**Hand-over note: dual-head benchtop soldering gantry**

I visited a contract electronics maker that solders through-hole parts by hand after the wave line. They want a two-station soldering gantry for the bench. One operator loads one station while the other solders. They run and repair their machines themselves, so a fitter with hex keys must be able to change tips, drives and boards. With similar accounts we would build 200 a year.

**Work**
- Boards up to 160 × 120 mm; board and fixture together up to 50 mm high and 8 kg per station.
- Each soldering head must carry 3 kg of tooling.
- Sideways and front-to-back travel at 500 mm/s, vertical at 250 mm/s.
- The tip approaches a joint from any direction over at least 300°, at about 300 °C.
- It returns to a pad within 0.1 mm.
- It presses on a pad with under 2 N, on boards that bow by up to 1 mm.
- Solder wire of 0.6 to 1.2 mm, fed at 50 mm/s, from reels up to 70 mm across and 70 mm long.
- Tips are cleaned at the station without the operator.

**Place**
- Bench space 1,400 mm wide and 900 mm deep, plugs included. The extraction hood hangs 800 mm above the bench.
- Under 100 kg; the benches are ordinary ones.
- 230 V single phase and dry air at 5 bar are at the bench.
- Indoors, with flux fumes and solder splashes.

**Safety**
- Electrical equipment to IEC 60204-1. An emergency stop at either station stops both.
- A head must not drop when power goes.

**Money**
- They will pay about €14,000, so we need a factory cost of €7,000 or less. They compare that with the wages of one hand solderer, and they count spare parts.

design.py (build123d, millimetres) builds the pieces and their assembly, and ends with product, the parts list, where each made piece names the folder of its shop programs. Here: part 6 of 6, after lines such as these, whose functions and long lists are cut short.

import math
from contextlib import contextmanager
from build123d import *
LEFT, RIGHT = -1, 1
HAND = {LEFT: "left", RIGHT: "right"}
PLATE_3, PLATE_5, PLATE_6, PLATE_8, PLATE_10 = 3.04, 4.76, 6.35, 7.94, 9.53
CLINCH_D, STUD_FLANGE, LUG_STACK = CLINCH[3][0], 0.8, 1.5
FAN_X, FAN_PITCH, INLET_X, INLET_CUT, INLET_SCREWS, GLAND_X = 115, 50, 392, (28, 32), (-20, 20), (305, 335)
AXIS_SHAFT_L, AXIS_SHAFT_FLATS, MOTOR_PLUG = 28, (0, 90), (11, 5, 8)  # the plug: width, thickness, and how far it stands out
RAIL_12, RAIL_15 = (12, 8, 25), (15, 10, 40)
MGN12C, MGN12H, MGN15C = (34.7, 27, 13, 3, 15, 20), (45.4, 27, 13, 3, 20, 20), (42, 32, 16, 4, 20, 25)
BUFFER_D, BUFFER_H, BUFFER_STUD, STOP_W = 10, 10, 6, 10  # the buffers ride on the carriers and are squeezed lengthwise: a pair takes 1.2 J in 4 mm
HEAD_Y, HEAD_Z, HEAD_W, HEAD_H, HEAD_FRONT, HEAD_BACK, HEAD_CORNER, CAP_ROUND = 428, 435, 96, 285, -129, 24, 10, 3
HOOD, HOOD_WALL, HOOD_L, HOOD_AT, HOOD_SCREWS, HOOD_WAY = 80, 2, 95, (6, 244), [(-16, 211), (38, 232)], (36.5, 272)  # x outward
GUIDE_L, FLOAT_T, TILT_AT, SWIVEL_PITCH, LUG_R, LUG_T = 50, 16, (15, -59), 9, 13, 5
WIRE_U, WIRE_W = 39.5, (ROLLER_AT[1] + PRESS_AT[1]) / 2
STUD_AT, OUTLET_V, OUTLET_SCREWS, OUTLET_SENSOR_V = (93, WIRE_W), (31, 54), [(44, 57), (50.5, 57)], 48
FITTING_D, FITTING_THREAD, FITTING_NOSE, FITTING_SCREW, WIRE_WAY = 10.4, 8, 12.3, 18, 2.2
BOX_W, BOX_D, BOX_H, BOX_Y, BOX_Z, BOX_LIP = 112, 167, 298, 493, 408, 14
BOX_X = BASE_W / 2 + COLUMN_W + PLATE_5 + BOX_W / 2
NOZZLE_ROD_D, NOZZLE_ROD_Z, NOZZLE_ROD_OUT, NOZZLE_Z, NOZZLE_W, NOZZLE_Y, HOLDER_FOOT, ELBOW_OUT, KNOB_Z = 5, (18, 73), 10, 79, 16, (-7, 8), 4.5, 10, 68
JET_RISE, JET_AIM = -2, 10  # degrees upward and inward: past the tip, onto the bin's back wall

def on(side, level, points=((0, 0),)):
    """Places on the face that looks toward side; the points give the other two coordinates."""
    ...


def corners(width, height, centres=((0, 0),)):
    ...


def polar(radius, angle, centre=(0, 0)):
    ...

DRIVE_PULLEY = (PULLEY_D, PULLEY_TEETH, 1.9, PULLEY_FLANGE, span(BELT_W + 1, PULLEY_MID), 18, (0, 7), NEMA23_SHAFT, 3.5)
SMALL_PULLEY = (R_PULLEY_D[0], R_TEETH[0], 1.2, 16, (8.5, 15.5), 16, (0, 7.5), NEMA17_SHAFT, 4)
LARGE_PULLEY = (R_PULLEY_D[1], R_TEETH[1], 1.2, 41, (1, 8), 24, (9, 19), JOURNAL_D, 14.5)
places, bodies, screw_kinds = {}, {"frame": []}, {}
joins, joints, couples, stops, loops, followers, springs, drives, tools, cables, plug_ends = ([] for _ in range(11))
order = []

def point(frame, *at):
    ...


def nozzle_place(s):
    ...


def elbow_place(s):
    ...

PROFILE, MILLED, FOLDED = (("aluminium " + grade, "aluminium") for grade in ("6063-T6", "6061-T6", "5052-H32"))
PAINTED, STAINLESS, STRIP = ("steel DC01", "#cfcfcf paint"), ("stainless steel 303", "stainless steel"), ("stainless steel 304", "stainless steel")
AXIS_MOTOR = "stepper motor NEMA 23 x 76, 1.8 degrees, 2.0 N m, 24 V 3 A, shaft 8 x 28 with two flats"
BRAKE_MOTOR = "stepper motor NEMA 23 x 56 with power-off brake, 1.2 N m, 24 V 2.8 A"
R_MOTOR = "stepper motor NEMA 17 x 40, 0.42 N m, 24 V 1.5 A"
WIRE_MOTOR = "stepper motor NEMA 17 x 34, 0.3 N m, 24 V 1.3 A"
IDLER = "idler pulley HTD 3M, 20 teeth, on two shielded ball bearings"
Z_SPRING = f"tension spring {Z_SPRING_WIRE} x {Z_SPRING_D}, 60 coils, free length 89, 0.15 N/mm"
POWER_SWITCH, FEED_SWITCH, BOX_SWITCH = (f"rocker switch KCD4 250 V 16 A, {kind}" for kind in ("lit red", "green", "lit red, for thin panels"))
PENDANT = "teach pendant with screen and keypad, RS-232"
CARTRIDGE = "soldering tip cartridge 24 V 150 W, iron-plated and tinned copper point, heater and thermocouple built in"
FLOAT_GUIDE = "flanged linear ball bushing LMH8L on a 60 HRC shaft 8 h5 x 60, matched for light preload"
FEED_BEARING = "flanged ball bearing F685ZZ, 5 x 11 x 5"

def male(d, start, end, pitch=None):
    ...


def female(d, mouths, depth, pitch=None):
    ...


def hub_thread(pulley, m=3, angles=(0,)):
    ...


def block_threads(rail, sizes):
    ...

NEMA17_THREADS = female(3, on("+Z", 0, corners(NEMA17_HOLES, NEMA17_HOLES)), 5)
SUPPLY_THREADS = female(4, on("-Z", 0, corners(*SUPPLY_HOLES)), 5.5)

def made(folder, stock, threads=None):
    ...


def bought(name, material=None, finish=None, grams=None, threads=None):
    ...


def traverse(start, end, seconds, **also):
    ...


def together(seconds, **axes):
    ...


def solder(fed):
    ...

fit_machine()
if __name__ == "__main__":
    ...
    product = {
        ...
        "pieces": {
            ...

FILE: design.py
            "Outlet block": made("outlet_block", MILLED, female(6, on("-Y", OUTLET_V[0], [(0, WIRE_W)]), FITTING_THREAD + 1.5)),
            "Outlet fitting": made("outlet_fitting", STAINLESS, male(6, -1.6, -FITTING_THREAD)),
            "Guide stud": made("guide_stud", STAINLESS),
            "Reel post": made("reel_post", STAINLESS),
            "Reel seat": made("reel_seat", MILLED),
            "Box shell": made("box_shell", PAINTED),
            "Box lid": made("box_lid", PAINTED),
            "Box front": made("box_front", ("steel DC01", "#d6d038 paint")),
            "Box back": made("box_back", PAINTED),
            "Box spacer": made("box_spacer", MILLED),
            "Cleaner shell": made("cleaner_shell", PAINTED),
            "Cleaner shelf": made("cleaner_shelf", PAINTED),
            "Bin": made("bin", PAINTED),
            "Knob": made("knob", STAINLESS),
            "Rod holder": made("rod_holder", MILLED),
            "Nozzle rod": made("nozzle_rod", STAINLESS),
            "Nozzle": made("nozzle", MILLED),
            "Supply plate": made("supply_plate", MILLED),
            "Idler guard": made("idler_guard", ("steel DC01", "black paint")),
            "Axis motor": bought(AXIS_MOTOR, "steel", "black paint", 1030),
            "Axis motor shaft": bought(AXIS_MOTOR, "steel", "steel", 18),
            "Brake motor": bought(BRAKE_MOTOR, "steel", "black paint", 1010),
            "Brake motor shaft": bought(BRAKE_MOTOR, "steel", "steel", 18),
            "R motor": bought(R_MOTOR, "steel", "black paint", 275, NEMA17_THREADS),
            "R motor shaft": bought(R_MOTOR, "steel", "steel", 6),
            "Feed motor": bought(WIRE_MOTOR, "steel", "black paint", 220, NEMA17_THREADS),
            "Feed motor shaft": bought(WIRE_MOTOR, "steel", "steel", 6),
            "Drive pulley": bought("timing pulley HTD 3M, 20 teeth, for 15 mm, bore 8", "aluminium", threads=hub_thread(DRIVE_PULLEY, 4, AXIS_SHAFT_FLATS)),
            "Small pulley": bought("timing pulley 2GT, 20 teeth, bore 5", "aluminium", threads=hub_thread(SMALL_PULLEY)),
            "Large pulley": bought("timing pulley 2GT, 60 teeth, bore 12", "aluminium", threads=hub_thread(LARGE_PULLEY)),
            "Idler": bought(IDLER, "aluminium"),
            "Idler bearings": bought(IDLER, "steel"),
            "X belt": bought("timing belt HTD 864-3M, 15 wide, endless", "rubber", "black rubber"),
            "Y belt": bought("timing belt HTD 1008-3M, 15 wide, endless", "rubber", "black rubber"),
            "Z belt": bought("timing belt HTD 519-3M, 15 wide, endless", "rubber", "black rubber"),
            "R belt": bought("timing belt 180-2GT, 6 wide, endless", "rubber", "black rubber"),
            "X rail": bought("linear guide rail MGN15, 920 long", "steel"),
            "X block": bought("linear guide ball block MGN15C with wipers", "steel", grams=59, threads=block_threads(RAIL_15, MGN15C)),
            "Y rail": bought("linear guide rail MGN12, 425 long", "steel"),
            "Y block": bought("linear guide ball block MGN12C with wipers", "steel", grams=34, threads=block_threads(RAIL_12, MGN12C)),
            "Z rail": bought("linear guide rail MGN12, 200 long", "steel"),
            "Z block": bought("linear guide ball block MGN12H with wipers", "steel", grams=54, threads=block_threads(RAIL_12, MGN12H)),
            "Buffer": bought("polyurethane buffer 10 x 10, 90 N/mm, with M4 steel stud", "rubber", "black rubber", 2.5, male(4, 0, -BUFFER_STUD)),
            "Foot": bought("rubber foot 42 x 20 with M6 steel stud", "rubber", "black rubber", threads=male(6, 0, -8)),
            "Home sensor": bought("slotted optical switch 5 to 24 V, NPN, 6 mm gap", "PBT-GF30", "black plastic"),
            "Wire sensor": bought("reflective optical sensor M4 x 22, 24 V, NPN, range 2 mm", "stainless steel", threads=male(4, 0, 22)),
            "Bearing 6001 outer": bought("BEARING 6001"),
            "Bearing 6001 inner": bought("BEARING 6001"),
            "Bearing 685 outer": bought(FEED_BEARING, "steel"),
            "Bearing 685 inner": bought(FEED_BEARING, "steel"),
            "Shaft nut": bought("ISO10511 M12x1"),
            "Wave spring": {**bought("wave spring for a 28 mm bore, free height 5, 150 N at 2.5", "spring steel", "steel"), "flexible": True},
            "Z spring left": bought(Z_SPRING, "spring steel", "steel"),
            "Z spring right": bought(Z_SPRING, "spring steel", "steel"),
            "Ball bush": bought(FLOAT_GUIDE, "steel"),
            "Guide shaft": bought(FLOAT_GUIDE, "steel", threads=female(4, on("+Z", GUIDE_L), 9)),
            "Stop washer": bought("large washer ISO 7093 4.3 x 12", "steel"),
            "Slide screw": bought("shoulder screw 4 x 6.5, M3", "steel", threads=male(3, 0, -4)),
            "Detent ball": bought("bearing ball 4 mm", "steel"),
            "Magnet": bought("disc magnet 10 x 1.5, N35SH, 6 N", "steel", "nickel"),
            "Roller axle": bought("shoulder screw 5 x 20, M4, hardened and ground", "steel", threads=male(4, 0, -8)),
            "Rocker pin": bought("ISO2338 4x40"),
            "Dowel 4x12": bought("ISO2338 4x12"),
            "Dowel 4x20": bought("ISO2338 4x20"),
            "Dowel 4x10": bought("ISO2338 4x10"),
            "Dowel 4x24": bought("ISO2338 4x24"),
            "Chain link": bought("cable chain link 19 x 27, pitch 32", "PA6", "black plastic"),
            "Chain end": bought("cable chain end link 19 x 27", "PA6", "black plastic"),
            "Heater": bought(CARTRIDGE, "stainless steel"),
            "Tip": bought(CARTRIDGE, "copper", "nickel"),
            "Heater socket": bought("ceramic socket for a tip cartridge, sprung contacts for heater, thermocouple and earth", "ceramic", "white plastic", 10),
            "Round socket": bought("panel socket GX12, 7 pins 4 A", "zinc", "nickel", threads=male(12, 0, -8, 1) + male(12, 2, 7, 1)),
            "Socket nut": bought("panel nut M12 x 1", "brass", "nickel", threads=female(12, on("+Z", 3), 3, 1)),
            "Round plug": bought("keyed plug GX12, 7 pins 4 A, with cord grip", "zinc", "nickel", 12, female(12, on("-Z", 2), 5.5, 1)),
            "Elbow plug": bought("keyed elbow plug GX12, 7 pins 4 A, with cord grip", "zinc", "nickel", 16, female(12, on("-Z", 0), 5.5, 1)),
            "Needle": bought("solder wire needle with tube fitting", "stainless steel"),
            "Button": bought("metal push button 19 mm, 24 V, two contacts", "stainless steel", grams=22, threads=male(19, 0, -18, 1)),
            "Button nut": bought("panel nut M19 x 1", "brass", "nickel", threads=female(19, on("+Z", 3), 3, 1)),
            "Stop button": bought("emergency stop mushroom head 22 mm, twist to release", "PA6", "#b3202c plastic", threads=male(22, 0, -14, 1)),
            "Stop contacts": bought("contact block 4 NC 10 A with collar nut", "PA6", "black plastic", threads=female(22, on("-Z", 0), 13, 1)),
            "Power switch": bought(POWER_SWITCH, "PA6 V0", "black plastic"),
            "Power switch key": bought(POWER_SWITCH, "PC V0", "#f0281e plastic"),
            "Feed switch": bought(FEED_SWITCH, "PA6 V0", "black plastic"),
            "Feed switch key": bought(FEED_SWITCH, "PC V0", "#14602c plastic"),
            "Heater switch": bought(BOX_SWITCH, "PA6 V0", "black plastic"),
            "Heater switch key": bought(BOX_SWITCH, "PC V0", "#f0281e plastic"),
            "Pendant socket": bought("D-sub socket DE-9", "steel", "nickel", 8),
            "Jack post": bought("D-sub jack post M3", "brass", "nickel", threads=male(3, 0, -5) + female(3, on("+Z", 6), 4.5)),
            "Pendant plug": bought("moulded D-sub plug DE-9", "PVC", "#232a8c plastic"),
            "Thumb screw": bought("D-sub thumb screw M3", "steel", "#232a8c plastic", threads=male(3, 0, -15.5)),
            "Mains inlet": bought("mains inlet IEC C14 with fuse 4 A and filter, 250 V", "PA6 V0", "black plastic"),
            "Fan": bought("fan 60 x 20, 24 V 2 W", "PBT-GF30", "black plastic", threads=female(4, on("+Z", 20, corners(FAN_PITCH, FAN_PITCH)), 20)),
            "Supply": bought("enclosed power supply 230 V to 24 V 350 W", "aluminium", grams=760, threads=SUPPLY_THREADS),
            "Heater supply": bought("enclosed power supply 230 V to 24 V 200 W", "aluminium", grams=660, threads=SUPPLY_THREADS),
            "Large driver": bought("stepper driver DM542, 24 V 4.2 A", "ABS V0", "black plastic", 280),
            "Small driver": bought("stepper driver DM320, 24 V 2.2 A", "ABS V0", "black plastic", 90),
            "Stop relay": bought("DC contactor 30 A, 150 A inrush, with mirror contact, coil 24 V", "PC V0", "dark grey plastic", 110),
            "Terminal strip": bought("covered terminal strip, 10 ways 25 A, two of them fused 2 A", "PA6 V0", "black plastic", 50),
            "Safety relay": bought("safety relay 24 V, two channels, monitored manual reset, 3 NO and 1 NC force-guided contacts", "PA6 V0", "yellow plastic", 150),
            "Fuse block": bought("blade fuse block 32 V with 0 V bus: 3 x 5 A, 2 x 3 A, 1 A", "PA6 V0", "black plastic", 70),
            "Earth bar": bought("earth terminal bar, 10 push-in ways", "brass", grams=45),
            "Lead terminals": bought("plug-in terminal strip, 5 ways 10 A", "PA6 V0", "black plastic", 25),
            "Receptacle": bought("fully insulated push-on terminal 6.3, spring clip", "PA6 V0", "blue plastic"),
            "Motor plug": bought("keyed latching plug, 6 poles 5 A", "PA6 V0", "white plastic"),
            "Sensor plug": bought("keyed in-line plug and socket, 3 poles", "PA6", "black plastic"),
            "Serrated washer": bought("serrated lock washer 6.4 x 10", "steel"),
            "Heater relay": bought("solid-state relay 60 V 25 A", "PBT-GF30 V0", "black plastic", 80),
            "Earth lug": bought("earth ring terminal M4", "brass"),
            "Nut M4": bought("ISO4032 M4"),
            "Toothed washer": bought("toothed lock washer DIN 6797 A 4.3", "steel"),
            "Earth stud": bought("earthing weld stud M4 x 8 with 8 mm flange", "steel", threads=male(4, STUD_FLANGE, 8)),
            "Clinch nut M3": bought("CLINCH M3"),
            "Clinch nut M4": bought("CLINCH M4"),
            "Lever pin": bought("spring pin ISO 8752 2 x 12", "steel"),
            "Grommet": bought("rubber grommet for an 11 mm hole", "rubber", "black rubber"),
            "Deck grommet": bought("rubber grommet for a 13 mm hole", "rubber", "black rubber"),
            "Feeder grommet": bought("rubber grommet for a 20 mm hole", "rubber", "black rubber"),
            "Riser grommet": bought("rubber sleeve grommet for a 24 mm hole", "rubber", "black rubber"),

            "Edge trim": bought("rubber grommet strip for sheet edges", "rubber", "black rubber"),
            "Hood pillar": bought("hex standoff M4 x 95, male and female", "brass", threads=male(4, 0, -8) + female(4, on("+Z", HOOD_L), 10)),
            "Cable clip": bought("nylon P-clip for 5.5 mm cable", "PA6", "white plastic"),
            "Standoff": bought("STANDOFF M3x10"),
            "Temperature controller": bought("PID temperature controller 48 x 96, 24 V, with over-temperature cut-out", "PC V0", "black plastic", 210),
            "Air valve": bought("solenoid air valve 2/2, 24 V 2 W, 8 bar", "aluminium", grams=60),
            "Air inlet": bought("bulkhead push-in fitting M12 x 1 for 4 mm tube", "brass", "nickel", threads=male(12, 0, -14, 1)),
            "Air elbow": bought("swivel push-in elbow M5 for 4 mm tube", "brass", "black plastic", 9, male(5, 0, -4)),
            "Pendant": bought(PENDANT, "ABS", "#262626 plastic", 420),
            "Pendant handle": bought(PENDANT, "ABS", "#a85a28 plastic"),
            "Pendant screen": bought(PENDANT, "PC", "#a9d8e0 plastic"),
            "Pendant keys": bought(PENDANT, "ABS", "#59626b plastic"),
            **screw_kinds,
        },
        "bodies": bodies,
        "joins": joins,
        "joints": joints,
        "stops": stops,
        "loops": loops,
        "couples": couples,
        "followers": followers,
        "springs": springs,
        "drives": drives,
        "tools": tools,
        # Rails of each half:
        #   230 V 4 A: fused inlet, red rocker, supply, in double-insulated wire clipped to the side rail. The earth bar has one way each for
        #     inlet, supply, floor, rear panel, cross bar, fascia, side rail, deck and beam; a strap joins the hatch to the rear panel.
        #   24 V 14.6 A: supply to terminal strip; from its two 2 A ways the board with the fan (0.6 A) and the safety relay; through both stop relays in series
        #     to the fuse block, and from there the five drivers (5 A and 3 A fuses, 11.6 A in all at peak), and brake and valve (1 A, and 0.5 A on the board).
        #   5 V 0.5 A: the board's converter, for its processor, the drivers' inputs and the pendant.
        #   Temperature box: its own fused 230 V inlet and rocker; 24 V 8.3 A for controller and heater (6.3 A); an earth bar for inlet, supply, shell, lid, front, back and tip.
        # X, Y (3 A) and Z (2.8 A) motors: a 4.2 A driver each. R (1.5 A) and feed (1.3 A) motors: a 2.2 A driver each. Their cables are 4 x 0.5 and 4 x 0.25 mm2.
        # The Z brake and the air valve have outputs on the board. Both are fed behind the stop relays, so they close when those drop.
        # Each stop button has four contacts, one in each channel of each half's safety relay. That drops both stop relays and opens the input of the heater's relay.
        # It pulls in again only on the reset button's own second contact, and only if both stop relays' mirror contacts show them open. The processor has no part in this.
        # Board inputs: four home switches, two wire sensors, five buttons, the feed rocker, the safety relay, the drive rail and the controller's alarm. There are no encoders.
        # Each kind of lead has a plug of its own series or pole count on the board, so that none fits a header with another pin-out.
        # Twelve cables climb each column, and nine of them run through the chain, tied to its end links. Every motor, brake and sensor has a keyed plug at its own end.
        # The heater's lead has two pins for each pole, two for the thermocouple and one for the tip's earth. Cables of 3.5 and more have several cores.
        "cables": cables,
        "order": order,
        "carries": [{"on": ["Table-1"], "newtons": 80}, {"on": ["Table-2"], "newtons": 80}],
        "spec": {"size": [2 * BOX_X + BOX_W, None, HEAD_Z + HEAD_H + PLATE_5], "grams": 82000, "volts": 230, "watts": 1100,
                 "hot": {"Heater-1": 300, "Heater-2": 300},
                 "flows": [{"of": "air", "bar": 5, "in": point(elbow_place(s), 12, 0, ELBOW_OUT), "out": point(nozzle_place(s), 0, *polar(NOZZLE_Y[1] - 1, JET_RISE)), "bore": 1.2} for s in HAND]},
        "show": [
            together(0.8, Y=-125, Z=20),
            *traverse(0, 16, 0.6, Y=(-125, 40)),
            *solder(40),
            *traverse(16, 64, 0.6, Y=(40, -10), R=(0, 90)),
            *solder(80),
            *traverse(64, 128, 0.5, Z=(20, 37), R=(90, 0)),
            *traverse(128, 193, 0.5, Y=(-10, -125)),
            together(0.5, R={LEFT: -10, RIGHT: 135}),
            together(0.3, Z={LEFT: 17, RIGHT: 13}),
            together(0.3, Z=37),
            together(0.4, R=0),
            *traverse(193, 0, 0.9, Y=(-125, 0)),
            together(0.3, Z=0),
        ],
    }
